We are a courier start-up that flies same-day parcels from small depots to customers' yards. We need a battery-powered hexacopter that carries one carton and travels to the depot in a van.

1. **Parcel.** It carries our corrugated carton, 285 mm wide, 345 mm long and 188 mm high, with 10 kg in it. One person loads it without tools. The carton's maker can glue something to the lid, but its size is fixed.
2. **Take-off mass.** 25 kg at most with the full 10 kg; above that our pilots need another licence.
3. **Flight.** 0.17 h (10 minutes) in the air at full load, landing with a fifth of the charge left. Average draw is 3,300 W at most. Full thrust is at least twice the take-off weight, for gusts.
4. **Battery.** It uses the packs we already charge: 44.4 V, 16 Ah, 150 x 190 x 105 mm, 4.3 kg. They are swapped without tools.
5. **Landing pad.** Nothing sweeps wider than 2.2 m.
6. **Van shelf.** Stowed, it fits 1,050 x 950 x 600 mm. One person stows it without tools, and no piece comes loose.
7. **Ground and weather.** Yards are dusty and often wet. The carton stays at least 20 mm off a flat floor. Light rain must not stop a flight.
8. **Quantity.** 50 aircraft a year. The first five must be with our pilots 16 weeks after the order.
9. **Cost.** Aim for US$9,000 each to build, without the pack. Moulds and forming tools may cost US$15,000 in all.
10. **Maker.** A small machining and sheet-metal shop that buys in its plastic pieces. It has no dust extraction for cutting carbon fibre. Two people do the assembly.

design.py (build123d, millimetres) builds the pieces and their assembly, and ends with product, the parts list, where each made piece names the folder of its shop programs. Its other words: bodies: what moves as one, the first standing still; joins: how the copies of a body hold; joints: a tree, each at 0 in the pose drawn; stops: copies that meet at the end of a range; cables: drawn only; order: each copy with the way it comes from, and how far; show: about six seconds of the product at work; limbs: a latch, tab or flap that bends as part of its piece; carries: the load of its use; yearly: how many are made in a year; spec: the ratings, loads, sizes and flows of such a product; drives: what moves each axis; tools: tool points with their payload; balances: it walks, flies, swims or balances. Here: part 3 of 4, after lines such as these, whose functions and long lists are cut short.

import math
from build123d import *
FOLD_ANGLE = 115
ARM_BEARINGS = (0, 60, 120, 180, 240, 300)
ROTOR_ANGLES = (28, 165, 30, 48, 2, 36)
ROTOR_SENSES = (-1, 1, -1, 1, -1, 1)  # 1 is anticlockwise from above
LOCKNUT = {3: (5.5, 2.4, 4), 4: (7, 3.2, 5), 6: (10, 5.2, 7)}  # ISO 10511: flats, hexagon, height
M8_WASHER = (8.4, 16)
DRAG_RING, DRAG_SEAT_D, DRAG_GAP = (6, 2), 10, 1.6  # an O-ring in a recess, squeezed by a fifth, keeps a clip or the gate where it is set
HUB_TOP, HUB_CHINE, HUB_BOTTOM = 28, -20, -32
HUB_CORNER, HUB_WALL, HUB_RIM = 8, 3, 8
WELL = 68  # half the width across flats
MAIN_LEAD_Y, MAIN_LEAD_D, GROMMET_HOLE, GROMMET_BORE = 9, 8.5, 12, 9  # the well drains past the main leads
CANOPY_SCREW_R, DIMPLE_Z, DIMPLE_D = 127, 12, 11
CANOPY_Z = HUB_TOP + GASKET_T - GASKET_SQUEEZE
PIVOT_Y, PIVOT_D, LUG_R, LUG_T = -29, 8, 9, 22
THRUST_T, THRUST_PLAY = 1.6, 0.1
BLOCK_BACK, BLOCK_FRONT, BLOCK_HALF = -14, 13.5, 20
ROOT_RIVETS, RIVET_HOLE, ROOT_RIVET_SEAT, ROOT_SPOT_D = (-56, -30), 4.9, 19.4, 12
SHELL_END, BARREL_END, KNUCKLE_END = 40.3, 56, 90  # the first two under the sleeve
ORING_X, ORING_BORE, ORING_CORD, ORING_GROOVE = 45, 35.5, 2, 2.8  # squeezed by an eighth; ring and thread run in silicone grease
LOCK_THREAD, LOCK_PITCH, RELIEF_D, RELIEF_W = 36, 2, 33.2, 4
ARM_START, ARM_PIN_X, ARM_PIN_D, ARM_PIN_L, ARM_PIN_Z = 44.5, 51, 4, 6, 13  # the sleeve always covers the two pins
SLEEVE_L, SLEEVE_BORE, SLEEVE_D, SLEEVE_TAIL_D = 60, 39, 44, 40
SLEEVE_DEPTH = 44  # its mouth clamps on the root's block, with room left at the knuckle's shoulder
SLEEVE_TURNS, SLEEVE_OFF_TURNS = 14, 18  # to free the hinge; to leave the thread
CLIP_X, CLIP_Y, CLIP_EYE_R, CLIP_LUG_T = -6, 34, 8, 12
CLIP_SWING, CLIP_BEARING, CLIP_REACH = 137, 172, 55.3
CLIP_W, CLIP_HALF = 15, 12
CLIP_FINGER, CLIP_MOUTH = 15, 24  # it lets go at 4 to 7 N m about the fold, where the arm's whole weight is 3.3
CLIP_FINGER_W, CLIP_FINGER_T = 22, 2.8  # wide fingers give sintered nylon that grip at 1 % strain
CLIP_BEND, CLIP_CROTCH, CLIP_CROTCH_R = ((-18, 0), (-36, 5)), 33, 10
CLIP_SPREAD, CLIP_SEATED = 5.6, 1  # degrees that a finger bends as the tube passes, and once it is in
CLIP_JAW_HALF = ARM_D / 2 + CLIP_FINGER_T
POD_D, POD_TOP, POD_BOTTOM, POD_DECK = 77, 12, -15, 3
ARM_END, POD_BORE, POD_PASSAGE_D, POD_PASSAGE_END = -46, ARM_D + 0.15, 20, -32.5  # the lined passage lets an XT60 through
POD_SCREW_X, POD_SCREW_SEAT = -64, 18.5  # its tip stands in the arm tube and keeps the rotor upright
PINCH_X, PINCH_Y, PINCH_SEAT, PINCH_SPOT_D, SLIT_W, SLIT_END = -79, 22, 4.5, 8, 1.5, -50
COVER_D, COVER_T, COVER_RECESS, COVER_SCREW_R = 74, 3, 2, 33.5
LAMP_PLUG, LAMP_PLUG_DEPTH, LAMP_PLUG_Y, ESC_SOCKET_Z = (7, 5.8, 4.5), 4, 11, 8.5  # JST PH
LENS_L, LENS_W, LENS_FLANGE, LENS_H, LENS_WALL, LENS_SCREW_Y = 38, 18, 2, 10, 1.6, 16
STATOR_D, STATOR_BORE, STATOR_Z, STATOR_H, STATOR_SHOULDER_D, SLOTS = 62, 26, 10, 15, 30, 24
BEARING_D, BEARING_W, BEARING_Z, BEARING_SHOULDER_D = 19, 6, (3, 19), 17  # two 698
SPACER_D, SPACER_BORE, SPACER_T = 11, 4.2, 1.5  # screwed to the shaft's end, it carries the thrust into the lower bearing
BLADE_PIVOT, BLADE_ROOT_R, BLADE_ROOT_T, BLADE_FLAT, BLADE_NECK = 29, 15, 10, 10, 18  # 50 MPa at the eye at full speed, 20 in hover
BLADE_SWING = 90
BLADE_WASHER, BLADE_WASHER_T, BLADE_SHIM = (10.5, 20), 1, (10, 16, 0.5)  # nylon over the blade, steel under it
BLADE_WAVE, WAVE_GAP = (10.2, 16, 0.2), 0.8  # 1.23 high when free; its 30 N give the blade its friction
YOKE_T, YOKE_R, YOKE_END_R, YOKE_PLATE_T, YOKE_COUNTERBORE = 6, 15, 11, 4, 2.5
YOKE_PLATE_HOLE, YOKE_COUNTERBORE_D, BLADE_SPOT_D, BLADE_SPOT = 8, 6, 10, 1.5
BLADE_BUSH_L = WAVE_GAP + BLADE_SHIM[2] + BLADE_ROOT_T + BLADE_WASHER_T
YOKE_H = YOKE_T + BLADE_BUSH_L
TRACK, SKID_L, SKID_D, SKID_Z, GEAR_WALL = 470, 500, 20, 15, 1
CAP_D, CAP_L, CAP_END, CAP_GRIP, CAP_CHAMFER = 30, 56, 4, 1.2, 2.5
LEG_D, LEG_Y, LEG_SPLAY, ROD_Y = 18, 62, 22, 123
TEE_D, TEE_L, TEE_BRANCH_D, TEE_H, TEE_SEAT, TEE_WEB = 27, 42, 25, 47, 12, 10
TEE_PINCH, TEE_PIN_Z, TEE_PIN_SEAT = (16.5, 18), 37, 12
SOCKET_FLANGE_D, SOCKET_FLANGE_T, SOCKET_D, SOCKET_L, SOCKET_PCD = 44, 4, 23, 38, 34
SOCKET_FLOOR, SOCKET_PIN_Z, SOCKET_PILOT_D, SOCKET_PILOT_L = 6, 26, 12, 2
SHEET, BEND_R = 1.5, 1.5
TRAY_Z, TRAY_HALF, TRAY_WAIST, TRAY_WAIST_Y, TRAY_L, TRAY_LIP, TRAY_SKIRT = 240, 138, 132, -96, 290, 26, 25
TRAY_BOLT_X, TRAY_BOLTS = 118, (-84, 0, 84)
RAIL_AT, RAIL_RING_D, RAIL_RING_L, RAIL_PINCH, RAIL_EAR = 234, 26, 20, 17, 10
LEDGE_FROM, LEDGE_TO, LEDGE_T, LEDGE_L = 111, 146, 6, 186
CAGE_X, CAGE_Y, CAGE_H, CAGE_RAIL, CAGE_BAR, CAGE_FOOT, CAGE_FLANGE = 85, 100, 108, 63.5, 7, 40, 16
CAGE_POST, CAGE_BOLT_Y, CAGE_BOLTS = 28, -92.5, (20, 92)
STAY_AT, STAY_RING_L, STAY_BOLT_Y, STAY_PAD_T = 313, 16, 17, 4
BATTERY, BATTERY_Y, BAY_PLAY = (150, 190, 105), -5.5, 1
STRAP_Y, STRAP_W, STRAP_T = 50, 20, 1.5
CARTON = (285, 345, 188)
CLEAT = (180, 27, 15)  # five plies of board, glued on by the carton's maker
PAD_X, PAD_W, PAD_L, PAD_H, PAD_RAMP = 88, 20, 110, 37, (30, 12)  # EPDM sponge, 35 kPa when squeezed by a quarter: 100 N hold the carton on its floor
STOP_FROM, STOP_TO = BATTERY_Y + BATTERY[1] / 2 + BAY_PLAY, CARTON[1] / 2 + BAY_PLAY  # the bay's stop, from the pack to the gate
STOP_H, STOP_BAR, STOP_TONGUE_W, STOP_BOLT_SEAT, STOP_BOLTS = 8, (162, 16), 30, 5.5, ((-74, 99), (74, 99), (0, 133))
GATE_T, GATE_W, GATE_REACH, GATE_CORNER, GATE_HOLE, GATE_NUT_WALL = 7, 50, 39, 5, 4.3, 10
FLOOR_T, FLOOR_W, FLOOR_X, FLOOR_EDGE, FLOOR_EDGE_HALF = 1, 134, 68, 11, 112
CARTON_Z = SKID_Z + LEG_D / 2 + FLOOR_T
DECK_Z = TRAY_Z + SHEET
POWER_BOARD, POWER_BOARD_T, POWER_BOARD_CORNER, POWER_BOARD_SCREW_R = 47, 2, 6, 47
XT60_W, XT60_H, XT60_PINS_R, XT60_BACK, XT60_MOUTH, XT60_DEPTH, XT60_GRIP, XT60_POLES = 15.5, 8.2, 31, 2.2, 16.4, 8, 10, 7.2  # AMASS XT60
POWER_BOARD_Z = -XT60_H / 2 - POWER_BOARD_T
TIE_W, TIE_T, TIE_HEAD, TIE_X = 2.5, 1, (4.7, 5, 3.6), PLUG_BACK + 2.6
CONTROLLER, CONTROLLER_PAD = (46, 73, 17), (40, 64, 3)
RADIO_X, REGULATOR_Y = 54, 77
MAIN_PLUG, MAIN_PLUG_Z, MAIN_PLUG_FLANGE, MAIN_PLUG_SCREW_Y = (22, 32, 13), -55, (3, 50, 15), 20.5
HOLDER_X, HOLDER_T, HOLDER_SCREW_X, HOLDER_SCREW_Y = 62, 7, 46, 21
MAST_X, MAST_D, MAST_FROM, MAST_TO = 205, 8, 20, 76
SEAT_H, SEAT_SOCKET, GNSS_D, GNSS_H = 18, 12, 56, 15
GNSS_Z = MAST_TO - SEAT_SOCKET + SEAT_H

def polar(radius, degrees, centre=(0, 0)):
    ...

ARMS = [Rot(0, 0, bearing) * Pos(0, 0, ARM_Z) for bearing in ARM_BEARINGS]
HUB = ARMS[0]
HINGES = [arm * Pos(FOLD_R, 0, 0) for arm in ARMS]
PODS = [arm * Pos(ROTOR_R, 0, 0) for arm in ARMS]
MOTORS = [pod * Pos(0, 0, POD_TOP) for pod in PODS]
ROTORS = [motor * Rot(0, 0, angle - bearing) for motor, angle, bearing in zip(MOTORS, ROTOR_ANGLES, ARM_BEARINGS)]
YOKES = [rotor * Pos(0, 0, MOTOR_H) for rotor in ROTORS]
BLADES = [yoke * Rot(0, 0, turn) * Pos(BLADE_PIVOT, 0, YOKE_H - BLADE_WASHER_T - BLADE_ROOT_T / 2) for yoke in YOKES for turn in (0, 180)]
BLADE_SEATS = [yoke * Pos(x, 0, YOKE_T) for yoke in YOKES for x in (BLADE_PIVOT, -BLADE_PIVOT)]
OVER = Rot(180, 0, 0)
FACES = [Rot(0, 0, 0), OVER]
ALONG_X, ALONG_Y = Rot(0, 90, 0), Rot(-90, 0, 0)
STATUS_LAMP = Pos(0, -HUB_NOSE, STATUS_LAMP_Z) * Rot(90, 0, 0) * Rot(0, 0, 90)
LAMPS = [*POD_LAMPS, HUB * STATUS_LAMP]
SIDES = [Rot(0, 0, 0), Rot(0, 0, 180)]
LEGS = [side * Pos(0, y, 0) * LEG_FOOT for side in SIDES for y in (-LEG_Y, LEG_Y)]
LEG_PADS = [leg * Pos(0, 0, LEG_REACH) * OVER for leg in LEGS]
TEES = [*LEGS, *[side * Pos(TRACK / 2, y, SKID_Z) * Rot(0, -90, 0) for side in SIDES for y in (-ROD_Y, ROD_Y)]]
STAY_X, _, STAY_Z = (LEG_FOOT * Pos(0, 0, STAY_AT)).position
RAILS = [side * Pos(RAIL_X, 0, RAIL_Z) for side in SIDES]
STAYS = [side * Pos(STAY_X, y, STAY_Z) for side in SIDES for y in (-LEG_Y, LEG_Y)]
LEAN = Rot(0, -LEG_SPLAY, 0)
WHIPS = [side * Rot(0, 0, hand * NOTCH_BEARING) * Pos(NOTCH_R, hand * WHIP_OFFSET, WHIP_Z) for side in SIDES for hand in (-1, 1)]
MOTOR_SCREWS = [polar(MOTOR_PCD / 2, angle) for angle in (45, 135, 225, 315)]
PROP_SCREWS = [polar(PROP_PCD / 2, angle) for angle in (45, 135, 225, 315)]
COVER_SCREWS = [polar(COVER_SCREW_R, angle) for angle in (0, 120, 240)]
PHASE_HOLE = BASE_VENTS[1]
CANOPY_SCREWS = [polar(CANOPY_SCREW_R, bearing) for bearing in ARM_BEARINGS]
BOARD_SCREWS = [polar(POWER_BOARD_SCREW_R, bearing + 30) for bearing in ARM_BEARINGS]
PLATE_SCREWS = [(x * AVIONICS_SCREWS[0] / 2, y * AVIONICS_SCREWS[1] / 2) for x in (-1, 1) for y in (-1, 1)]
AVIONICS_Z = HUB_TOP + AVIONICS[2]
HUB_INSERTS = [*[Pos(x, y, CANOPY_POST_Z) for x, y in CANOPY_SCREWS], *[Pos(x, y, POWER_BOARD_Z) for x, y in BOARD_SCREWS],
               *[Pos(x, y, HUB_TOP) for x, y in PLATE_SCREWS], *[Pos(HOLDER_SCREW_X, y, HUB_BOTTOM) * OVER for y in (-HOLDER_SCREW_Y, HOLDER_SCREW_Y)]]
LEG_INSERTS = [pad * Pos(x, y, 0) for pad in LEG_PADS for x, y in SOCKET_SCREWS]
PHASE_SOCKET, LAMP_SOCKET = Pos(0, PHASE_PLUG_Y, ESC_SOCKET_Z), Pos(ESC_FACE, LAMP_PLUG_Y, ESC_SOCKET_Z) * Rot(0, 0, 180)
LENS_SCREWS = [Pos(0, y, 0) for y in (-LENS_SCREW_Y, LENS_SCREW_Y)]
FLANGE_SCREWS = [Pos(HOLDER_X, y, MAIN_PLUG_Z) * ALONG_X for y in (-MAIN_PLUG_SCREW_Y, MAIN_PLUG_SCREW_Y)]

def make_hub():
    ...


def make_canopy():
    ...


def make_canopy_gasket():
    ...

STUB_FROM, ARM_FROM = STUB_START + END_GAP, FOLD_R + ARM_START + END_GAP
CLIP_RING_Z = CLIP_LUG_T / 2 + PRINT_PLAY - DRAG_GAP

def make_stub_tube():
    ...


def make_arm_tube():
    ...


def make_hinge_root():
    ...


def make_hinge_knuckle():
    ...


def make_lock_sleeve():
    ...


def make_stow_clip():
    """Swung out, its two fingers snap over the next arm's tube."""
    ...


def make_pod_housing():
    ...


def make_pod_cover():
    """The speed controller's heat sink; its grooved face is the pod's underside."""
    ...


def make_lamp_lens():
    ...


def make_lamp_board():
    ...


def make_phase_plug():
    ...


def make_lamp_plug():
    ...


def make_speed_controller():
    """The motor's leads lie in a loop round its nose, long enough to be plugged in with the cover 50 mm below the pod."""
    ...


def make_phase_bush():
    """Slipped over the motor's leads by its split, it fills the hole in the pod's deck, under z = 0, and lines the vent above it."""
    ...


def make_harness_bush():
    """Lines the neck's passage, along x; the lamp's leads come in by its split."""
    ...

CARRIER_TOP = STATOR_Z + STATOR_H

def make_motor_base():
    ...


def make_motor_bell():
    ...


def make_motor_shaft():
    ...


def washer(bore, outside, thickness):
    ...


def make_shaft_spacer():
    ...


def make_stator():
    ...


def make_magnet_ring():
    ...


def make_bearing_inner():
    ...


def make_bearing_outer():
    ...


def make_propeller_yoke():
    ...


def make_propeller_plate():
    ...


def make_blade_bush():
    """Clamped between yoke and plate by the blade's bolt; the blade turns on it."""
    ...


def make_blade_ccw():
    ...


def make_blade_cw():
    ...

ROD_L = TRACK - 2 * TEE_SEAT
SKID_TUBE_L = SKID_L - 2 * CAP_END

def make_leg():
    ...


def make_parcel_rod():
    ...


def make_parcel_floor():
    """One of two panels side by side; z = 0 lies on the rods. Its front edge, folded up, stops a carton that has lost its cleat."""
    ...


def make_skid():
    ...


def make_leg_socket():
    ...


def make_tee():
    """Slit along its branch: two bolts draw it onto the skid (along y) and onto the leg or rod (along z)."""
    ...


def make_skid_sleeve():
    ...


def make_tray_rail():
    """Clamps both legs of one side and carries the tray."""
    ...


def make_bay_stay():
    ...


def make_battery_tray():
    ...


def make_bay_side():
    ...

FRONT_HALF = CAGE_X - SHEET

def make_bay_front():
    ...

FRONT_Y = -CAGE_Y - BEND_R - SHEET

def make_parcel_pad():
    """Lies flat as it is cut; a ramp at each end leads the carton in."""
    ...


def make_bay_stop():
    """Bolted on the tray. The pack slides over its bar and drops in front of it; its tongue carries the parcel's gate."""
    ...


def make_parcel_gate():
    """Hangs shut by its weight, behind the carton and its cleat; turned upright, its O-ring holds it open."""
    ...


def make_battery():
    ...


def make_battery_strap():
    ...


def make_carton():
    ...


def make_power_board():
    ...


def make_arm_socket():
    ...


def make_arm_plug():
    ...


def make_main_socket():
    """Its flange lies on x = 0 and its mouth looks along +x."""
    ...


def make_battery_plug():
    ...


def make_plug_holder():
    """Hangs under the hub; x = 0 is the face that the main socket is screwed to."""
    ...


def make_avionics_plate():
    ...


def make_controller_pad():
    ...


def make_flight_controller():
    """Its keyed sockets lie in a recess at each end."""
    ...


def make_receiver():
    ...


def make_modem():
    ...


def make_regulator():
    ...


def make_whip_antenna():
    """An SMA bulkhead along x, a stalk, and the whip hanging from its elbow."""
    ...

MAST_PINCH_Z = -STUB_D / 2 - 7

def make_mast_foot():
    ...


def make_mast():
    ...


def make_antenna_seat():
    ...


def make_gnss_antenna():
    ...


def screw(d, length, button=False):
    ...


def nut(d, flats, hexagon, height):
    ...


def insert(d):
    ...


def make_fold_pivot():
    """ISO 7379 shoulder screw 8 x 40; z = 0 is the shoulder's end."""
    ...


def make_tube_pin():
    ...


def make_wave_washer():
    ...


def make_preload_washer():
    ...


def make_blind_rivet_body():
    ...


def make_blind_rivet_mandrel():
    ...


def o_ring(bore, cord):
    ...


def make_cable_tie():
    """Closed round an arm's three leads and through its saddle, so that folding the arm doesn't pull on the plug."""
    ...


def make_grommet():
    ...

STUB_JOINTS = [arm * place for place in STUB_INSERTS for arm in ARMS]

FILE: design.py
ROOT_JOINTS = [hinge * Pos(x, 0, 0) * face for face in FACES for hinge in HINGES for x in ROOT_RIVETS]
PIVOTS = [hinge * Pos(0, PIVOT_Y, 0) for hinge in HINGES]
CLIPS = [hinge * Pos(CLIP_X, CLIP_Y, 0) for hinge in HINGES]
HEAD_INWARD = Rot(0, -90, 0)
TEE_PINS = [tee * Pos(0, 0, TEE_PIN_Z) * HEAD_INWARD for tee in TEES]
SOCKET_PINS = [pad * Pos(0, 0, SOCKET_PIN_Z) * ALONG_X for pad in LEG_PADS]
PINCHES = [*[tee * Pos(0, side * TEE_PINCH[0], TEE_PINCH[1]) * ALONG_X for tee in TEES for side in (-1, 1)],
           *[rail * Pos(0, y, 0) * LEAN * Pos(RAIL_PINCH, 0, 0) * Rot(-math.copysign(90, y), 0, 0) for rail in RAILS for y in (-LEG_Y, LEG_Y)],
           HUB * Pos(MAST_X, 0, MAST_PINCH_Z) * ALONG_Y]
TRAY_JOINTS = [side * Pos(TRAY_BOLT_X, y, TRAY_Z) for side in SIDES for y in TRAY_BOLTS]
STAY_JOINTS = [side * Pos(CAGE_X, y + dy, STAY_Z) * ALONG_X for side in SIDES for y in (-LEG_Y, LEG_Y) for dy in (-STAY_BOLT_Y, STAY_BOLT_Y)]
FRONT_JOINTS = [Pos(side * FRONT_HALF, CAGE_BOLT_Y, DECK_Z + z) * Rot(0, side * 90, 0) for side in (-1, 1) for z in CAGE_BOLTS]
COVERS = [pod * Pos(0, 0, POD_BOTTOM + COVER_RECESS) * OVER for pod in PODS]
CONTROLLERS = [pod * Pos(0, 0, POD_BOTTOM + COVER_RECESS) for pod in PODS]
STOP_JOINTS = [Pos(x, y, DECK_Z) for x, y in STOP_BOLTS]
FLOOR_JOINTS = [Pos(x, end * ROD_Y, SKID_Z) * Rot(-90 * end, 0, 0) for end in (-1, 1) for x in (-FLOOR_X, FLOOR_X)]
GATE = Plane(origin=(0, STOP_TO, DECK_Z), x_dir=(-1, 0, 0), z_dir=(0, 1, 0)).location
SKID_ENDS = [side * Pos(TRACK / 2, end * (SKID_L / 2 - CAP_L), SKID_Z) * Rot(-90 * end, 0, 0) for side in SIDES for end in (-1, 1)]
UPRIGHT = Rot(0, -90, 0)


def above(places, z):
    return [place * Pos(0, 0, z) for place in places]


def below(places, z):
    return [place * Pos(0, 0, -z) * OVER for place in places]


def each(piece, places):
    return [place * piece for place in places]


if __name__ == "__main__":
    m3_nut, m4_nut, m6_nut = (nut(d, *LOCKNUT[d]) for d in (3, 4, 6))
    m3_button, m3_long, m3_cap = screw(3, 8, button=True), screw(3, 30, button=True), screw(3, 10)
    bearings = [motor * Pos(0, 0, z) for motor in MOTORS for z in BEARING_Z]
    assembly = Compound(children=[
        HUB * make_hub(),  # Hub-1
        HUB * Pos(0, 0, HUB_TOP) * make_canopy_gasket(),  # Canopy gasket-1
        HUB * Pos(0, 0, CANOPY_Z) * make_canopy(),  # Canopy-1
        *each(m3_button, [HUB * Pos(x, y, CANOPY_Z + DIMPLE_Z) for x, y in CANOPY_SCREWS]),  # Canopy screw
        *each(insert(3), [HUB * place for place in (*HUB_INSERTS, *FLANGE_SCREWS)]),  # Insert M3
        *each(insert(4), [*LEG_INSERTS, *STUB_JOINTS]),  # Insert M4
        *each(insert(2), [HUB * STATUS_LAMP * place for place in LENS_SCREWS]),  # Insert M2
        *each(make_stub_tube(), [arm * Pos(STUB_FROM, 0, 0) for arm in ARMS]),  # Stub tube
        *each(screw(4, 12, button=True), STUB_JOINTS),  # Stub screw
        *each(make_hinge_root(), HINGES),  # Hinge root
        *each(make_blind_rivet_body(), above(ROOT_JOINTS, ROOT_RIVET_SEAT)),  # Root rivet
        *each(make_blind_rivet_mandrel(), above(ROOT_JOINTS, ROOT_RIVET_SEAT)),  # Rivet mandrel
        *each(make_fold_pivot(), above(PIVOTS, -BLOCK_HALF)),  # Fold pivot
        *each(washer(*M8_WASHER, THRUST_T), [pivot * Pos(0, 0, z) for pivot in PIVOTS for z in (-LUG_T / 2 - THRUST_T, LUG_T / 2)]),  # Thrust washer
        *each(washer(6.4, 12, 1.6), below(PIVOTS, BLOCK_HALF)),  # Pivot washer
        *each(m6_nut, below(PIVOTS, BLOCK_HALF + 1.6)),  # Pivot nut
        *each(make_stow_clip(), CLIPS),  # Stow clip
        *each(o_ring(*DRAG_RING), above(CLIPS, CLIP_RING_Z + DRAG_GAP / 2)),  # Clip O-ring
        *each(screw(4, 30), above(CLIPS, CLIP_HALF)),  # Clip bolt
        *each(m4_nut, below(CLIPS, CLIP_HALF)),  # Clip nut
        *each(make_hinge_knuckle(), HINGES),  # Hinge knuckle
        *each(o_ring(ORING_BORE, ORING_CORD), [hinge * Pos(ORING_X, 0, 0) * ALONG_X for hinge in HINGES]),  # Sleeve O-ring
        *each(make_lock_sleeve(), [hinge * Pos(BLOCK_FRONT, 0, 0) * ALONG_X for hinge in HINGES]),  # Lock sleeve
        *each(make_arm_tube(), [arm * Pos(ARM_FROM, 0, 0) for arm in ARMS]),  # Arm tube
        *each(make_tube_pin(), [hinge * face * Pos(ARM_PIN_X, 0, ARM_PIN_Z) for hinge in HINGES for face in FACES]),  # Tube pin
        *each(make_pod_housing(), PODS),  # Pod housing
        *each(screw(4, 12), [pod * Pos(PINCH_X, y, PINCH_SEAT) for pod in PODS for y in (-PINCH_Y, PINCH_Y)]),  # Pod clamp screw
        *each(screw(4, 6, button=True), [pod * Pos(POD_SCREW_X, 0, POD_SCREW_SEAT) for pod in PODS]),  # Pod locating screw
        *each(make_harness_bush(), [pod * Pos(ARM_END, 0, 0) for pod in PODS]),  # Harness bush
        *each(make_phase_bush(), [motor * Pos(*PHASE_HOLE, 0) for motor in MOTORS]),  # Phase bush
        *each(make_speed_controller(), CONTROLLERS),  # Speed controller
        *each(make_phase_plug(), [controller * PHASE_SOCKET for controller in CONTROLLERS]),  # Phase plug
        *each(make_lamp_plug(), [controller * LAMP_SOCKET for controller in CONTROLLERS]),  # Lamp plug
        *each(make_pod_cover(), COVERS),  # Pod cover
        *each(m3_button, [cover * Pos(x, y, COVER_T) for cover in COVERS for x, y in COVER_SCREWS]),  # Cover screw
        *each(make_lamp_board(), LAMPS),  # Lamp board
        *each(lens := make_lamp_lens(), [*LAMPS[:4], LAMPS[6]]),  # Clear lens
        *each(lens, LAMPS[4:6]),  # Green lens
        *each(screw(2, 6), above([lamp * place for lamp in LAMPS for place in LENS_SCREWS], LENS_FLANGE)),  # Lens screw

        *each(make_motor_base(), MOTORS),  # Motor base
        *each(screw(4, 10, button=True), below([motor * Pos(x, y, 0) for motor in MOTORS for x, y in MOTOR_SCREWS], POD_DECK)),  # Motor screw
        *each(make_stator(), MOTORS),  # Stator
        *each(make_bearing_outer(), bearings),  # Bearing outer ring
        *each(make_bearing_inner(), bearings),  # Bearing inner ring
        *each(make_preload_washer(), above(ROTORS, CARRIER_TOP)),  # Preload washer
        *each(make_motor_shaft(), ROTORS),  # Motor shaft
        *each(make_motor_bell(), ROTORS),  # Motor bell
        *each(make_magnet_ring(), ROTORS),  # Magnet ring
        *each(make_shaft_spacer(), above(ROTORS, BEARING_Z[0] - SPACER_T)),  # Shaft spacer
        *each(screw(4, 8, button=True), below(ROTORS, SPACER_T - BEARING_Z[0])),  # Shaft screw
        *each(make_propeller_yoke(), YOKES),  # Propeller yoke
        *each(make_propeller_plate(), above(YOKES, YOKE_H)),  # Propeller plate
        *each(screw(3, 25), [yoke * Pos(x, y, YOKE_H + YOKE_PLATE_T - YOKE_COUNTERBORE) for yoke in YOKES for x, y in PROP_SCREWS]),  # Propeller screw
        *each(make_blade_cw(), [place for k, place in enumerate(BLADES) if ROTOR_SENSES[k // 2] < 0]),  # Blade CW
        *each(make_blade_ccw(), [place for k, place in enumerate(BLADES) if ROTOR_SENSES[k // 2] > 0]),  # Blade CCW
        *each(make_blade_bush(), BLADE_SEATS),  # Blade bush
        *each(make_wave_washer(), BLADE_SEATS),  # Wave washer
        *each(washer(*BLADE_SHIM), above(BLADE_SEATS, WAVE_GAP)),  # Blade shim
        *each(washer(*BLADE_WASHER, BLADE_WASHER_T), above(BLADES, BLADE_ROOT_T / 2)),  # Blade washer
        *each(screw(5, 20), above(BLADE_SEATS, BLADE_BUSH_L + YOKE_PLATE_T - BLADE_SPOT)),  # Blade bolt
        *each(make_leg_socket(), LEG_PADS),  # Leg socket
        *each(screw(4, 12), above(LEG_INSERTS, SOCKET_FLANGE_T)),  # Socket screw
        *each(make_leg(), [leg * Pos(0, 0, TEE_SEAT) * UPRIGHT for leg in LEGS]),  # Leg
        *each(make_tee(), TEES),  # Tee
        *each(make_skid(), [side * Pos(TRACK / 2, -SKID_TUBE_L / 2, SKID_Z) * Rot(0, 0, 90) for side in SIDES]),  # Skid
        *each(make_skid_sleeve(), SKID_ENDS),  # Skid sleeve
        *each(make_parcel_rod(), [Pos(-ROD_L / 2, y, SKID_Z) for y in (-ROD_Y, ROD_Y)]),  # Parcel rod
        *each(make_parcel_floor(), [Pos(x, 0, SKID_Z + LEG_D / 2) for x in (-FLOOR_X, FLOOR_X)]),  # Parcel floor
        *each(screw(3, 25, button=True), above(FLOOR_JOINTS, LEG_D / 2 + FLOOR_T)),  # Floor bolt
        *each(m3_nut, below(FLOOR_JOINTS, LEG_D / 2)),  # Floor nut
        *each(m3_long, [*above(TEE_PINS, TEE_PIN_SEAT), *above(SOCKET_PINS, SOCKET_D / 2)]),  # Cross bolt
        *each(m3_nut, [*below(TEE_PINS, TEE_PIN_SEAT), *below(SOCKET_PINS, SOCKET_D / 2)]),  # Cross nut
        *each(screw(3, 16), above(PINCHES, TEE_WEB / 2)),  # Pinch bolt
        *each(m3_nut, below(PINCHES, TEE_WEB / 2)),  # Pinch nut
        *each(make_tray_rail(), RAILS),  # Tray rail
        *each(make_bay_stay(), STAYS),  # Bay stay
        Pos(0, 0, TRAY_Z) * make_battery_tray(),  # Battery tray-1
        *each(make_bay_side(), [side * Pos(CAGE_X, 0, DECK_Z) for side in SIDES]),  # Bay side
        Pos(0, FRONT_Y, DECK_Z) * make_bay_front(),  # Bay front-1
        *each(screw(4, 16, button=True), above(TRAY_JOINTS, 2 * SHEET)),  # Tray bolt
        *each(m4_nut, below(TRAY_JOINTS, LEDGE_T)),  # Tray nut
        *each(m3_cap, above(STAY_JOINTS, STAY_PAD_T)),  # Stay bolt
        *each(m3_nut, below(STAY_JOINTS, SHEET)),  # Stay nut
        *each(m3_button, above(FRONT_JOINTS, SHEET)),  # Bay bolt
        *each(m3_nut, below(FRONT_JOINTS, SHEET)),  # Bay nut
        *each(make_parcel_pad(), [side * Pos(PAD_X, 0, TRAY_Z) * Plane.YZ.location for side in SIDES]),  # Parcel pad
        Pos(0, 0, DECK_Z) * make_bay_stop(),  # Bay stop-1
        *each(screw(4, 16, button=True), above(STOP_JOINTS, STOP_BOLT_SEAT)),  # Stop bolt
        *each(m4_nut, below(STOP_JOINTS, SHEET)),  # Stop nut
        GATE * make_parcel_gate(),  # Parcel gate-1
        GATE * Pos(0, 0, DRAG_GAP / 2) * o_ring(*DRAG_RING),  # Gate O-ring-1
        GATE * Pos(0, 0, GATE_T) * screw(4, 25),  # Gate bolt-1
        GATE * Pos(0, 0, -GATE_NUT_WALL) * OVER * Rot(0, 0, 90) * m4_nut,  # Gate nut-1
        Pos(0, BATTERY_Y, DECK_Z) * make_battery(),  # Battery-1
        *each(make_battery_strap(), [Pos(0, y, DECK_Z) for y in (-STRAP_Y, STRAP_Y)]),  # Battery strap
        Pos(0, 0, CARTON_Z) * make_carton(),  # Carton-1
        HUB * Pos(0, 0, POWER_BOARD_Z) * make_power_board(),  # Power board-1
        *each(m3_button, [HUB * Pos(x, y, POWER_BOARD_Z + POWER_BOARD_T) for x, y in BOARD_SCREWS]),  # Board screw
        *each(make_arm_socket(), [arm * Pos(XT60_PINS_R, 0, 0) for arm in ARMS]),  # Arm socket
        *each(make_arm_plug(), [arm * Pos(XT60_PINS_R + XT60_MOUTH, 0, 0) for arm in ARMS]),  # Arm plug
        *each(make_cable_tie(), [arm * Pos(TIE_X, 0, 0) for arm in ARMS]),  # Cable tie
        *each(make_grommet(), [HUB * Pos(0, y, HUB_BOTTOM + HUB_WALL) for y in (-MAIN_LEAD_Y, MAIN_LEAD_Y)]),  # Grommet
        HUB * Pos(HOLDER_X, 0, HUB_BOTTOM) * make_plug_holder(),  # Plug holder-1
        *each(m3_cap, above([HUB * place for place in HUB_INSERTS[-2:]], 4)),  # Holder screw
        HUB * Pos(HOLDER_X, 0, MAIN_PLUG_Z) * make_main_socket(),  # Main socket-1
        *each(m3_button, above([HUB * place for place in FLANGE_SCREWS], MAIN_PLUG_FLANGE[0])),  # Flange screw
        HUB * Pos(HOLDER_X + MAIN_PLUG[0] / 2, 0, MAIN_PLUG_Z) * make_battery_plug(),  # Battery plug-1
        HUB * Pos(0, 0, HUB_TOP) * make_avionics_plate(),  # Avionics plate-1
        *each(m3_button, [HUB * Pos(x, y, AVIONICS_Z) for x, y in PLATE_SCREWS]),  # Plate screw
        HUB * Pos(0, 0, AVIONICS_Z) * make_controller_pad(),  # Controller pad-1
        HUB * Pos(0, 0, AVIONICS_Z + CONTROLLER_PAD[2]) * make_flight_controller(),  # Flight controller-1
        HUB * Pos(-RADIO_X, 0, AVIONICS_Z) * make_receiver(),  # Receiver-1
        HUB * Pos(RADIO_X, 0, AVIONICS_Z) * make_modem(),  # Modem-1
        HUB * Pos(0, REGULATOR_Y, AVIONICS_Z) * make_regulator(),  # Regulator-1
        *each(make_whip_antenna(), [HUB * whip for whip in WHIPS]),  # Whip antenna
        *each(nut(6, 10, 3, 3), below([HUB * whip * ALONG_X for whip in WHIPS], HUB_WALL)),  # Antenna nut
        HUB * Pos(MAST_X, 0, 0) * make_mast_foot(),  # Mast foot-1
        HUB * Pos(MAST_X, 0, MAST_FROM) * UPRIGHT * make_mast(),  # Mast-1
        HUB * Pos(MAST_X, 0, MAST_TO - SEAT_SOCKET) * make_antenna_seat(),  # Antenna seat-1
        HUB * Pos(MAST_X, 0, GNSS_Z) * make_gnss_antenna(),  # GNSS antenna-1
    ])


# ---------------------------------------------------------------- the product
SIX = range(6)
X, Y, Z, BACK, FRONT, UNDER = (1, 0, 0), (0, 1, 0), (0, 0, 1), (-1, 0, 0), (0, -1, 0), (0, 0, -1)


def at(place, x=0, y=0, z=0):
    return [round(v, 3) for v in (place * Pos(x, y, z)).position]


def way(place, direction):
    return [round(v, 5) for v in (place * Pos(*direction)).position - place.position]


def one(name, k=0):
    return f"{name}-{k + 1}"


def batch(name, k, count):
    """The k-th run of so many copies."""
    return [one(name, k * count + i) for i in range(count)]


def put(copies, direction=Z, travel=30, place=Location()):
    return {"put": [copies] if isinstance(copies, str) else copies, "from": way(place, direction), "travel": travel}


def blade_name(k, side):
    return one("Blade CCW" if ROTOR_SENSES[k] > 0 else "Blade CW", k // 2 * 2 + side)


LENSES = [*batch("Clear lens", 0, 4), *batch("Green lens", 0, 2), "Clear lens-5"]
ANODISED, NYLON = "black anodised", "black plastic"
MADE = {
    "Hub": ("PA12", NYLON), "Canopy": ("ASA", "white plastic"), "Canopy gasket": ("foam", "white foam"),
    "Stub tube": ("aluminium 7075-T6", ANODISED), "Arm tube": ("aluminium 7075-T6", ANODISED), "Hinge root": ("aluminium 6061-T6", ANODISED),
    "Hinge knuckle": ("aluminium 6061-T6", ANODISED), "Lock sleeve": ("aluminium 6061-T6", ANODISED), "Stow clip": ("PA12", NYLON),
    "Pod housing": ("aluminium 6061-T6", ANODISED), "Pod cover": ("aluminium 6061-T6", ANODISED), "Lamp board": ("FR4", "white plastic"),
    "Motor base": ("aluminium 6061-T6", ANODISED), "Motor bell": ("aluminium 6061-T6", ANODISED), "Motor shaft": ("stainless steel 420", "stainless steel"),
    "Shaft spacer": ("stainless steel 303", "stainless steel"), "Propeller yoke": ("aluminium 7075-T6", ANODISED), "Propeller plate": ("aluminium 7075-T6", ANODISED),
    "Phase bush": ("PA12", NYLON), "Blade bush": ("stainless steel 303", "stainless steel"),
    "Blade CW": ("PA6-GF30", "#2b2b2e plastic"), "Blade CCW": ("PA6-GF30", "#2b2b2e plastic"),
    "Leg socket": ("aluminium 6061-T6", ANODISED), "Leg": ("aluminium 6061-T6", ANODISED), "Skid": ("aluminium 6061-T6", ANODISED),
    "Parcel rod": ("aluminium 6061-T6", ANODISED), "Parcel floor": ("aluminium 5052-H32", ANODISED), "Tee": ("PA12", NYLON), "Skid sleeve": ("rubber EPDM", "black rubber"),
    "Tray rail": ("PA12", NYLON), "Bay stay": ("PA12", NYLON), "Battery tray": ("aluminium 5052-H32", ANODISED), "Bay side": ("aluminium 5052-H32", ANODISED),
    "Bay front": ("aluminium 5052-H32", ANODISED), "Parcel pad": ("foam", "black foam"), "Power board": ("FR4", NYLON), "Plug holder": ("PA12", NYLON),
    "Avionics plate": ("phenolic laminate", NYLON), "Controller pad": ("foam", "grey foam"), "Mast foot": ("PA12", NYLON),
    "Mast": ("aluminium 6061-T6", ANODISED), "Antenna seat": ("PA12", NYLON), "Bay stop": ("PA12", NYLON), "Parcel gate": ("PA12", NYLON),
}
STANDARD = {
    "ISO7380 M3x8": ("Canopy screw", "Cover screw", "Bay bolt", "Board screw", "Flange screw", "Plate screw"), "ISO7380 M3x25": ("Floor bolt",), "ISO7380 M3x30": ("Cross bolt",),
    "ISO7380 M4x6": ("Pod locating screw",), "ISO7380 M4x8": ("Shaft screw",), "ISO7380 M4x10": ("Motor screw",), "ISO7380 M4x12": ("Stub screw",),
    "ISO7380 M4x16": ("Tray bolt", "Stop bolt"), "ISO4762 M2x6": ("Lens screw",), "ISO4762 M3x10": ("Stay bolt", "Holder screw"),
    "ISO4762 M3x16": ("Pinch bolt",), "ISO4762 M3x25": ("Propeller screw",), "ISO4762 M4x12": ("Pod clamp screw", "Socket screw"),
    "ISO4762 M4x25": ("Gate bolt",), "ISO4762 M4x30": ("Clip bolt",), "ISO4762 M5x20": ("Blade bolt",),
    "ISO10511 M3": ("Cross nut", "Pinch nut", "Stay nut", "Bay nut", "Floor nut"), "ISO10511 M4": ("Clip nut", "Tray nut", "Stop nut", "Gate nut"), "ORING 6x2": ("Clip O-ring", "Gate O-ring"),
    "ISO7040 M6": ("Pivot nut",), "ISO4035 M6x0.75": ("Antenna nut",), "ISO7089 M6": ("Pivot washer",), "NYLON M8": ("Thrust washer",),
    "INSERT M2x4": ("Insert M2",), "INSERT M3x6": ("Insert M3",), "INSERT M4x8": ("Insert M4",), "ISO2338 4x6": ("Tube pin",), "ORING 35.5x2": ("Sleeve O-ring",),
    "BEARING 698": ("Bearing outer ring", "Bearing inner ring"),
}
MOTOR_KIT = "frameless outrunner motor 6215, 24 slots, 28 poles, 180 KV, 44.4 V, 60 A, 2400 W"
RIVET = "blind rivet 4.8 x 8, dome, aluminium, grip 2.5 to 4"
UNITS = {
    "Stator": (MOTOR_KIT, "copper", "copper", 175), "Magnet ring": (MOTOR_KIT, "steel", "blackened steel", 90),
    "Speed controller": ("potted sensorless speed controller 12S 60 A, with motor socket and 5 V lamp output", "aluminium", NYLON, 93),
    "Phase plug": ("keyed motor plug, 3 poles, 3.5 mm bullet contacts, 60 A", "PA6", "yellow plastic", 4), "Lamp plug": ("JST PH cable plug, 2 poles, 2 A", "pa66", "white nylon", 0.2),
    "Root rivet": (RIVET, "aluminium AlMg3.5", "aluminium", 0.52), "Rivet mandrel": (RIVET, "mild steel", "zinc steel", 0.56),
    "Fold pivot": ("shoulder screw 8 x 40, M6, ISO 7379, 12.9, black oxide", "alloy steel 12.9", "blackened steel", 23),
    "Preload washer": ("wave spring washer 8 x 14 x 0.15, for 8 mm shaft, 25 N", "spring steel", "bright steel", 0.12),
    "Wave washer": ("wave spring washer 10 x 16 x 0.2, for 10 mm shaft, 30 N", "spring steel", "bright steel", 0.19),
    "Blade shim": ("shim ring 10 x 16 x 0.5, steel, DIN 988", "steel", "bright steel", 0.5),
    "Blade washer": ("plastic washer M10, 10.5 x 20 x 1, thin, nylon", "pa66", "white nylon", 0.26), "Cable tie": ("cable tie 2.5 x 100, nylon, 80 N", "pa66", NYLON, 0.3),
    "Grommet": ("rubber grommet for a 12 mm hole, 12 x 9, 3 mm panel", "rubber", "black rubber", 1),
    "Harness bush": ("split nylon cable bush for a 20 mm hole, 10 long", "PA6", NYLON, 0.8),
    "Battery": ("lithium polymer pack 12S, 44.4 V, 16 Ah, 25 C, with 300 A slow fuse, protection board and thermistor", "plastic", "dark grey plastic", 4300),
    "Battery strap": ("hook-and-loop webbing strap 20 x 600", "fabric", "black fabric", 16),
    "Carton": ("corrugated carton 285 x 345 x 188, crash-lock bottom, cleat on the lid", "card", "white paint", 312),
    "Arm socket": ("XT60IPW board connector, 60 A, with signal pin", "PA6", "yellow plastic", 4), "Arm plug": ("XT60I cable plug, 60 A, with signal pin", "PA6", "yellow plastic", 4),
    "Main socket": ("keyed anti-spark panel connector, 2 poles, 8 mm contacts, 180 A, 360 A peak", "PA6", "yellow plastic", 22),
    "Battery plug": ("keyed anti-spark cable plug, 2 poles, 8 mm contacts, 180 A, 360 A peak", "PA6", "yellow plastic", 22),
    "Flight controller": ("flight controller 5 V with gyroscopes, accelerometers and barometer", "aluminium", "dark grey paint", 85),
    "Receiver": ("2.4 GHz control receiver 5 V", "ABS", NYLON, 20), "Modem": ("4G telemetry modem 5 V", "aluminium", "aluminium", 40),
    "Regulator": ("voltage regulator 60 V to 5 V 5 A and 12 V 3 A, fused", "aluminium", ANODISED, 28),
    "Whip antenna": ("elbow whip antenna with bulkhead mount", "TPE", NYLON, 12), "GNSS antenna": ("GNSS receiver and compass 5 V", "ABS", NYLON, 40),
}
pieces = {name: {"folder": name.lower().replace(" ", "_"), "material": material, "finish": finish} for name, (material, finish) in MADE.items()}
pieces |= {"Clear lens": {"folder": "lamp_lens", "material": "PC", "finish": "#f1e9f4 plastic"}, "Green lens": {"folder": "lamp_lens", "material": "PC", "finish": "#3fd27a plastic"}}
pieces |= {name: {"bought": standard} for standard, names in STANDARD.items() for name in names}
pieces |= {name: {"bought": bought, "material": material, "finish": finish, "grams": grams} for name, (bought, material, finish, grams) in UNITS.items()}
pieces["Fold pivot"]["threads"] = [{"male": True, "d": 6, "pitch": 1, "from": [0, 0, -2.6], "to": [0, 0, -11]}]
pieces["Whip antenna"]["threads"] = [{"male": True, "d": 6, "pitch": 0.75, "from": [0, 0, 0], "to": [-9, 0, 0]}]
pieces["Hinge knuckle"]["threads"] = [{"male": True, "d": LOCK_THREAD, "pitch": LOCK_PITCH, "from": [BARREL_END + RELIEF_W, 0, 0], "to": [KNUCKLE_END, 0, 0]}]
pieces["Lock sleeve"]["threads"] = [{"male": False, "d": LOCK_THREAD, "pitch": LOCK_PITCH, "from": [0, 0, SLEEVE_DEPTH], "to": [0, 0, SLEEVE_L]}]
pieces["Root rivet"]["set"] = pieces["Rivet mandrel"]["set"] = True
pieces["Grommet"]["flexible"] = pieces["Cable tie"]["flexible"] = pieces["Wave washer"]["flexible"] = pieces["Preload washer"]["flexible"] = True

bodies, joints, stops, drives, limbs = {"frame": ["Hub-1"]}, [], [], [], []
UNLOCKED = 360 * SLEEVE_TURNS


def parked(k):
    """Rotor k turned across its arm, with both blades folded toward the hub."""
    turn = (90 + ARM_BEARINGS[k] - ROTOR_ANGLES[k]) % 360
    return {f"rotor {k + 1}": turn, f"blade {k + 1}a": BLADE_SWING, f"blade {k + 1}b": -BLADE_SWING}


for k in SIX:
    n, arm, neighbour = k + 1, f"arm {k + 1}", (k - 1) % 6
    bodies[arm] = [*[one(name, k) for name in ("Hinge knuckle", "Sleeve O-ring", "Arm tube", "Pod housing", "Speed controller", "Pod cover", "Lamp board", "Motor base", "Stator",
                                               "Harness bush", "Phase bush", "Phase plug", "Lamp plug", "Pod locating screw")], *batch("Tube pin", k, 2),
                   LENSES[k], *batch("Pod clamp screw", k, 2), *batch("Cover screw", k, 3), *batch("Lens screw", k, 2), *batch("Motor screw", k, 4), *batch("Bearing outer ring", k, 2)]
    bodies[f"sleeve {n}"] = [one("Lock sleeve", k)]
    bodies[f"clip {n}"] = [one("Stow clip", k)]
    bodies[f"rotor {n}"] = [*[one(name, k) for name in ("Motor bell", "Motor shaft", "Magnet ring", "Preload washer", "Shaft spacer", "Shaft screw", "Propeller yoke", "Propeller plate")],
                            *batch("Bearing inner ring", k, 2), *batch("Propeller screw", k, 4),
                            *[copy for name in ("Blade bush", "Wave washer", "Blade shim", "Blade washer", "Blade bolt") for copy in batch(name, k, 2)]]
    # An arm folds once its sleeve is back, its propeller is parked and the next arm has begun to fold.
    ready = {f"lock {n}": UNLOCKED, **parked(k), f"lock {neighbour + 1}": UNLOCKED, **parked(neighbour), **parked((k - 2) % 6), f"fold {neighbour + 1}": 75}
    joints += [
        {"name": f"fold {n}", "type": "hinge", "on": "frame", "moves": arm, "at": at(PIVOTS[k]), "axis": UNDER, "range": [0, FOLD_ANGLE], "after": ready,
         "holds_by": [one("Lock sleeve", k), one("Hinge root", k)]},
        {"name": f"lock {n}", "type": "screw", "on": arm, "moves": f"sleeve {n}", "at": at(HINGES[k], BARREL_END), "axis": way(ARMS[k], X), "pitch": LOCK_PITCH, "range": [0, 360 * SLEEVE_OFF_TURNS],
         "comes_out": True, "holds_by": [one("Sleeve O-ring", k), one("Lock sleeve", k)]},
        {"name": f"clip {n}", "type": "hinge", "on": "frame", "moves": f"clip {n}", "at": at(CLIPS[k]), "axis": UNDER, "range": [0, CLIP_SWING],
         "holds_by": [one("Clip O-ring", k), one("Stow clip", k)]},
        {"name": f"rotor {n}", "type": "hinge", "on": arm, "moves": f"rotor {n}", "at": at(MOTORS[k], z=STATOR_Z), "axis": Z}]
    stops += [{"joint": f"fold {n}", "at": angle, "between": [one("Hinge knuckle", k), one("Hinge root", k)]} for angle in (0, FOLD_ANGLE)]
    stops += [{"joint": f"clip {n}", "at": angle, "between": [one("Stow clip", k), one("Hinge root", k)]} for angle in (0, CLIP_SWING)]
    stops += [{"joint": f"lock {n}", "at": 0, "between": [one("Lock sleeve", k), one("Hinge root", k)]}]
    for side, finger in ((1, "upper"), (-1, "lower")):  # the clip's fingers spread as the next arm's tube snaps in
        root = polar(CLIP_CROTCH, CLIP_BEARING)
        heights = sorted((side, side * (CLIP_JAW_HALF + 1)))
        limbs.append({"name": f"clip {n} {finger}", "of": one("Stow clip", k), "box": [[-CLIP_REACH - 2 * CLIP_FINGER, -CLIP_W, heights[0]], [root[0], 2 * CLIP_W, heights[1]]],
                      "at": at(CLIPS[k], *root, side * (CLIP_CROTCH_R + CLIP_FINGER_T / 2)), "axis": way(CLIPS[k], (*polar(1, CLIP_BEARING - side * 90), 0)), "range": [0, CLIP_SPREAD]})
    for side, letter in enumerate("ab"):
        name = f"blade {n}{letter}"
        bodies[name] = [blade_name(k, side)]
        joints.append({"name": name, "type": "hinge", "on": f"rotor {n}", "moves": name, "at": at(BLADES[2 * k + side]), "axis": Z, "range": [-BLADE_SWING, BLADE_SWING],
                       "holds_by": [one("Blade washer", 2 * k + side), blade_name(k, side)]})
        stops += [{"joint": name, "at": angle, "between": [blade_name(k, side), one("Propeller yoke", k)]} for angle in (-BLADE_SWING, BLADE_SWING)]
    # 180 rpm a volt is 0.053 N m an ampere: 30 A for good, 60 A for 30 s
    drives.append({"joint": f"rotor {n}", "by": [one("Stator", k), one("Magnet ring", k)], "rated": 1.6, "peak": 3.2, "speed": 6200 * 6, "brake": False})

bodies |= {"gate": ["Parcel gate-1"], "parcel": ["Carton-1"]}
CLEAT_HOME, GATE_OPEN = TRAY_L / 2 + CLEAT[1] - CARTON[1] / 2, 180
joints += [
    {"name": "gate", "type": "hinge", "on": "frame", "moves": "gate", "at": at(GATE), "axis": Y, "holds_by": ["Gate O-ring-1", "Parcel gate-1"]},
    {"name": "parcel", "type": "slide", "on": "frame", "moves": "parcel", "at": [0, 0, CARTON_Z], "axis": Y, "range": [CLEAT_HOME, CARTON[1] + 30], "after": {"gate": GATE_OPEN},
     "loose": True, "holds_by": ["Parcel pad-1", "Carton-1"]}]
stops.append({"joint": "parcel", "at": CLEAT_HOME, "between": ["Carton-1", "Battery tray-1"]})

joins = [
    # The inserts are knurled and melted in
    *[[one("Insert M3", i), "Hub-1", "press"] for i in range(len(HUB_INSERTS))], *[[name, "Plug holder-1", "press"] for name in batch("Insert M3", 9, 2)],
    *[[name, "Hub-1", "press"] for name in (*batch("Insert M4", 0, len(LEG_INSERTS) + len(STUB_JOINTS)), *batch("Insert M2", 0, 2))],
    # Plugs are held by their sprung contacts and pull out by hand
    ["Battery plug-1", "Main socket-1", "press"], *[[one("Arm plug", k), one("Arm socket", k), "press"] for k in SIX],
    *[[one(plug, k), one("Speed controller", k), "press"] for k in SIX for plug in ("Phase plug", "Lamp plug")],
    # These sit on double-sided tape
    *[[name, "Avionics plate-1", "glue"] for name in ("Controller pad-1", "Receiver-1", "Modem-1", "Regulator-1")], ["Flight controller-1", "Controller pad-1", "glue"],
    ["GNSS antenna-1", "Antenna seat-1", "glue"], ["Canopy gasket-1", "Hub-1", "glue"], ["Lamp board-7", "Hub-1", "glue"],
    *[[one(a, k), one(b, k), "glue"] for k in SIX for a, b in (("Lamp board", "Pod housing"), ("Speed controller", "Pod cover"))],
    # Medium thread locker, which a key undoes
    *[[name, one(tapped, k), "glue"] for k in SIX for bolt, count, tapped in (
        ("Shaft screw", 1, "Motor shaft"), ("Propeller screw", 4, "Motor bell"), ("Blade bolt", 2, "Propeller yoke"), ("Motor screw", 4, "Motor base"),
        ("Pod clamp screw", 2, "Pod housing"), ("Pod locating screw", 1, "Pod housing"), ("Cover screw", 3, "Pod housing")) for name in batch(bolt, k, count)],
    *[[one("Socket screw", i), one("Insert M4", i), "glue"] for i in range(len(LEG_INSERTS))],
    *[[one("Stub screw", i), one("Insert M4", len(LEG_INSERTS) + i), "glue"] for i in range(len(STUB_JOINTS))],
    # The bushes and their leads are bedded in silicone, which keeps rain out of the pod
    *[[one(bush, k), one("Pod housing", k), "glue"] for k in SIX for bush in ("Harness bush", "Phase bush")],
    # The straps close by hook and loop
    *[[name, other, "tie"] for name in batch("Battery strap", 0, 2) for other in ("Battery-1", "Battery tray-1")],
    *[[name, "Hub-1", "tie"] for name in batch("Cable tie", 0, 6)], *[[name, "Hub-1", "snap"] for name in batch("Grommet", 0, 2)],
    *[[one("Arm socket", k), "Power board-1", "solder"] for k in SIX],
    ["Mast foot-1", "Stub tube-1", "clamp"], ["Mast-1", "Mast foot-1", "glue"], ["Antenna seat-1", "Mast-1", "glue"],
    *[[one("Tee", i), one("Skid", i // 2 % 2), "clamp"] for i in range(8)], *[[one("Skid sleeve", i), one("Skid", i // 2), "press"] for i in range(4)],
    *[[one("Tray rail", i // 2), one("Leg", i), "clamp"] for i in range(4)], *[[name, "Battery tray-1", "glue"] for name in batch("Parcel pad", 0, 2)],
    *[[one(a, k), one(b, k), how] for k in SIX for a, b, how in (
        ("Stub tube", "Hinge root", "glue"), ("Arm tube", "Hinge knuckle", "glue"), ("Pod housing", "Arm tube", "clamp"), ("Stator", "Motor base", "glue"), ("Motor shaft", "Motor bell", "press"))],
    *[[one("Stub tube", k), "Hub-1", "glue"] for k in SIX],
    # Setting a blind rivet closes its body on what stays of the mandrel
    *[[one("Rivet mandrel", i), one("Root rivet", i), "crimp"] for i in range(len(ROOT_JOINTS))],
    # The magnet ring is pressed on wet with retaining compound; the press alone holds three times the peak torque
    *[[one("Magnet ring", k), one("Motor bell", k), "press"] for k in SIX],
    *[[one(a, i), one(b, i // 2), how] for i in range(12) for a, b, how in (("Bearing outer ring", "Motor base", "glue"), ("Tube pin", "Hinge knuckle", "press"))],
]


def bolted(bolt, locknut, first, places, travel):
    """The steps that put in a run of bolts and their nuts."""
    return [step for i, place in enumerate(places, first) for step in (put(one(bolt, i), Z, travel, place), put(one(locknut, i), UNDER, 12, place))]


def outer_arm(k):
    """Motor, pod and outer arm, each built aside. The bell is balanced to G6.3 with putty inside its spigot before it goes in."""
    hinge, n = HINGES[k], k + 1
    lower, upper = ([one("Bearing outer ring", i), one("Bearing inner ring", i)] for i in (2 * k, 2 * k + 1))
    return [
        {"group": f"bell {n}", "steps": [{"put": [one("Motor bell", k)]}, put(one("Motor shaft", k), Z, 35), put(one("Magnet ring", k), UNDER)]},
        {"group": f"motor {n}", "steps": [{"put": [one("Motor base", k)]}, put(lower, UNDER, 15), put(upper, Z, 15), put(one("Stator", k)), put(one("Preload washer", k)),
                                          put(f"@bell {n}", Z, 35), put(one("Shaft spacer", k), UNDER, 10), put(one("Shaft screw", k), UNDER, 20)]},
        # Motor and lamp are plugged in with the cover still below the pod, and their slack is laid round the controller as it rises.
        {"group": f"cover {n}", "steps": [{"put": [one("Pod cover", k)]}, put(one("Speed controller", k)), put(one("Phase plug", k), X, 30, hinge), put(one("Lamp plug", k), BACK, 15, hinge)]},
        {"group": f"pod {n}", "steps": [{"put": [one("Pod housing", k)]}, put(f"@motor {n}"), put(batch("Motor screw", k, 4), UNDER, 40),
                                        put(one("Phase bush", k), UNDER, 40), put(one("Harness bush", k), BACK, 55, hinge), put(one("Lamp board", k), UNDER, 10),
                                        put(f"@cover {n}", UNDER, 50), put(batch("Cover screw", k, 3), UNDER, 15), put(LENSES[k], UNDER, 10), put(batch("Lens screw", k, 2), UNDER, 15)]},
        {"group": f"outer arm {n}", "steps": [{"put": [one("Hinge knuckle", k)]}, put(one("Sleeve O-ring", k), X, 55, hinge), put(one("Arm tube", k), X, 55, hinge),
                                              put(one("Tube pin", 2 * k), Z, 15), put(one("Tube pin", 2 * k + 1), UNDER, 15), put(one("Lock sleeve", k), X, 325, hinge),
                                              put(f"@pod {n}", X, 50, hinge), put(one("Pod locating screw", k)), put(batch("Pod clamp screw", k, 2))]},
        put(f"@outer arm {n}", X, 60, hinge), put(batch("Thrust washer", k, 2), FRONT, 25, hinge), put(one("Fold pivot", k), Z, 60),
        put(one("Pivot washer", k), UNDER, 15), put(one("Pivot nut", k), UNDER, 15),
        put(one("Clip O-ring", k)), put(one("Stow clip", k), Y, 25, hinge)]


def propeller(k):
    """Its blades are paired by their moment about the eye, within 0.2 %, and the whole is balanced on a mandrel."""
    return [{"group": f"propeller {k + 1}", "steps": [{"put": [one("Propeller yoke", k)]}, *[put(batch(name, k, 2)) for name in ("Blade bush", "Wave washer", "Blade shim")],
                                                      put([blade_name(k, 0), blade_name(k, 1)]), put(batch("Blade washer", k, 2)), put(one("Propeller plate", k)), put(batch("Blade bolt", k, 2))]},
            put(f"@propeller {k + 1}"), put(batch("Propeller screw", k, 4))]


def parcel_rod(i):
    """A rod with its two tees slides onto both skids from their ends."""
    right, left, end = 4 + i, 7 - i, 2 * i - 1
    return [{"group": f"rod {i + 1}", "steps": [{"put": [one("Parcel rod", i)]}, put(one("Tee", right), X, 45), put(one("Tee", left), BACK, 45),
                                                *bolted("Cross bolt", "Cross nut", right, [TEE_PINS[right]], 35), *bolted("Cross bolt", "Cross nut", left, [TEE_PINS[left]], 35)]},
            put(f"@rod {i + 1}", (0, end, 0), 160)]


order = [
    {"put": ["Hub-1"]}, put(batch("Insert M3", 0, 16), Z, 50), put(batch("Insert M3", 8, 2), UNDER, 15), put(batch("Insert M2", 0, 2), FRONT, 10),
    *[put(batch("Insert M4", i, 4), Z, 30, pad) for i, pad in enumerate(LEG_PADS)], put(batch("Grommet", 0, 2), UNDER, 15),
    {"group": "power board", "steps": [{"put": ["Power board-1"]}, put(batch("Arm socket", 0, 6))]}, put("@power board", Z, 55), put(batch("Board screw", 0, 6), Z, 55),
    *[put([one("Insert M4", len(LEG_INSERTS) + 6 * i + k) for k in SIX], side) for i, side in enumerate((Z, UNDER))],
    *[put(one("Stub tube", k), X, 90, ARMS[k]) for k in SIX], put(batch("Stub screw", 0, 6)), put(batch("Stub screw", 1, 6), UNDER),
    put("Mast foot-1", X, 120), *bolted("Pinch bolt", "Pinch nut", 20, PINCHES[20:], 25),
    *[put(one("Hinge root", k), X, 60, ARMS[k]) for k in SIX],
    *[put([*batch("Root rivet", i, 12), *batch("Rivet mandrel", i, 12)], side, 15) for i, side in enumerate((Z, UNDER))],
    *[step for k in SIX for step in outer_arm(k)], put(batch("Clip bolt", 0, 6), Z, 45), put(batch("Clip nut", 0, 6), UNDER, 20),
    # Each arm's harness is fed through pod, tube and hinge with its plug and conduit on, as the arm is built; the plug is then put in from the well.
    *[{"put": [one("Arm plug", k)], "path": [way(ARMS[k], (XT60_DEPTH + 1, 0, 0)), [0, 0, 50]]} for k in SIX], {"put": batch("Cable tie", 0, 6), "in_place": "tied"},
    {"group": "plug holder", "steps": [{"put": ["Plug holder-1"]}, put(batch("Insert M3", 9, 2), X, 10), put("Main socket-1", X, 20), put(batch("Flange screw", 0, 2), X, 20)]},
    put("@plug holder", UNDER), put(batch("Holder screw", 0, 2), UNDER, 45),
    *[step for i, pad in enumerate(LEG_PADS) for step in (put(one("Leg socket", i), Z, 30, pad), put(batch("Socket screw", i, 4), Z, 50, pad), put(one("Leg", i), Z, 45, pad))],
    *bolted("Cross bolt", "Cross nut", 8, SOCKET_PINS, 35),

    *[put(one("Bay stay", i), UNDER, STAY_AT + 10, leg) for i, leg in enumerate(LEGS)], *[put(one("Tray rail", i), UNDER, RAIL_AT + 10, LEGS[2 * i]) for i in range(2)],
    # The tees' cross bolts stay slack until the skids are in, and are tightened after the pinch bolts.
    *[put(one("Tee", i), UNDER, 45, leg) for i, leg in enumerate(LEGS)], *bolted("Cross bolt", "Cross nut", 0, TEE_PINS[:4], 35), put(batch("Skid", 0, 2), FRONT, 350),
    *parcel_rod(0), *parcel_rod(1), put(batch("Parcel floor", 0, 2)), *bolted("Floor bolt", "Floor nut", 0, FLOOR_JOINTS, 30),
    *bolted("Pinch bolt", "Pinch nut", 0, PINCHES[:20], 22), *[put(one("Skid sleeve", i), Z, 60, end) for i, end in enumerate(SKID_ENDS)],
    put("Battery tray-1", FRONT, 300), put(batch("Bay side", 0, 2), Y, 260), put(batch("Tray bolt", 0, 6), Z, 22), put(batch("Tray nut", 0, 6), UNDER, 12),
    *bolted("Stay bolt", "Stay nut", 0, STAY_JOINTS, 14), put("Bay front-1", FRONT, 25), *bolted("Bay bolt", "Bay nut", 0, FRONT_JOINTS, 14), put(batch("Parcel pad", 0, 2), UNDER),
    {"put": ["Bay stop-1"], "path": [[0, 0, 1], [0, 100, 0]]}, *bolted("Stop bolt", "Stop nut", 0, STOP_JOINTS, 22),
    *[step for i, whip in enumerate(WHIPS) for step in (put(one("Whip antenna", i), X, 20, whip), {"put": [one("Antenna nut", i)], "path": [way(whip, (-9, 0, 0)), [0, 0, 40]]})],
    put("Lamp board-7", FRONT, 10), put("Clear lens-5", FRONT, 10), put(batch("Lens screw", 6, 2), FRONT, 15),
    put("Avionics plate-1"), put(batch("Plate screw", 0, 4)), put(["Controller pad-1", "Receiver-1", "Modem-1", "Regulator-1"]), put("Flight controller-1"),
    put("Mast-1"), put("Antenna seat-1"), put("GNSS antenna-1"), put("Canopy gasket-1"), put("Canopy-1", Z, 40), put(batch("Canopy screw", 0, 6)),
    *[step for k in SIX for step in propeller(k)],
    {"put": ["Battery-1"], "path": [[0, 0, STOP_H + 0.5], [0, 290, 0]]}, {"put": batch("Battery strap", 0, 2), "in_place": "threaded"}, put("Battery plug-1", X, 20),
    put("Carton-1", Y, 400), put("Gate nut-1"), {"group": "gate", "steps": [{"put": ["Parcel gate-1"]}, put("Gate O-ring-1", FRONT)]}, put("@gate", Y), put("Gate bolt-1", Y, 35),
]


def cable(d, colour, *points):
    """A cable through points (body, place, point, direction)."""
    return {"d": d, "finish": f"{colour} rubber", "through": [[body, at(place, *point), way(place, direction)] for body, place, point, direction in points]}


def hub_cable(d, colour, *points):
    return cable(d, colour, *[("frame", HUB, point, direction) for point, direction in points])


# Rails:  44.4 V from the battery, 81 A in hover, 180 A for good and 360 A for 30 s: the pack's 300 A slow fuse, which only a short opens,
#         > 16 mm2 silicone leads (100 K warmer after those 30 s) > main plug > power board.
#         5 V 5 A and 12 V 3 A from the regulator, which hangs on the power board behind a 3 A fuse.
# Leads of several cores (throttle harness, supply, status lamp, mast) are each drawn as one; those of lamp and mast are sealed into the hub with silicone
# Motors: each has its speed controller in the pod, fed from its arm socket by two 12 AWG leads (60 A peak) and a throttle lead inside the arm,
#         and the stator's three 12 AWG phase leads plug into it. No brake and no encoder: the controller reads the windings.
#         The pod's lamp board plugs into its 5 V output, by leads that are bedded in silicone where they pass the housing.
#         From the well to beyond the hinge the arm's leads lie in corrugated nylon conduit NW 10, shrunk onto them behind the cable tie. Its free end
#         slides in the outer tube: a fold draws out 58 mm, and being stiff lengthwise it pushes back in, clear of the closing half shells.
# Sensors: gyroscopes and barometer in the flight controller; GNSS and compass by the mast lead; pack voltage from the power board by the throttle harness.
# Radio:  receiver (ground, 5 V, S.Bus) and modem (ground, 5 V, transmit, receive) on the flight controller, each with two coaxial leads to the whips.
# Stop:   the radio's kill command disarms all six throttles; pulling the main plug cuts the supply.
cables = []
CONDUIT_D, CONDUIT_FROM, CONDUIT_TO = 13, WELL + 4, 108
TWIST_FROM, TWIST_PITCH, TWIST_R, TWIST_QUARTERS = 130, 46, 10, 14  # a loose twist in the outer tube holds 105 mm of slack
SOCKET_Z = POD_BOTTOM + COVER_RECESS + ESC_SOCKET_Z


def twist(phase):
    """Points and directions of one lead along the twist, at every quarter turn."""
    return [((TWIST_FROM + TWIST_PITCH * q / 4, *polar(TWIST_R, phase + 90 * q)), Vector(TWIST_PITCH, *polar(2 * math.pi * TWIST_R, phase + 90 * q + 90)).normalized())
            for q in range(TWIST_QUARTERS + 1)]
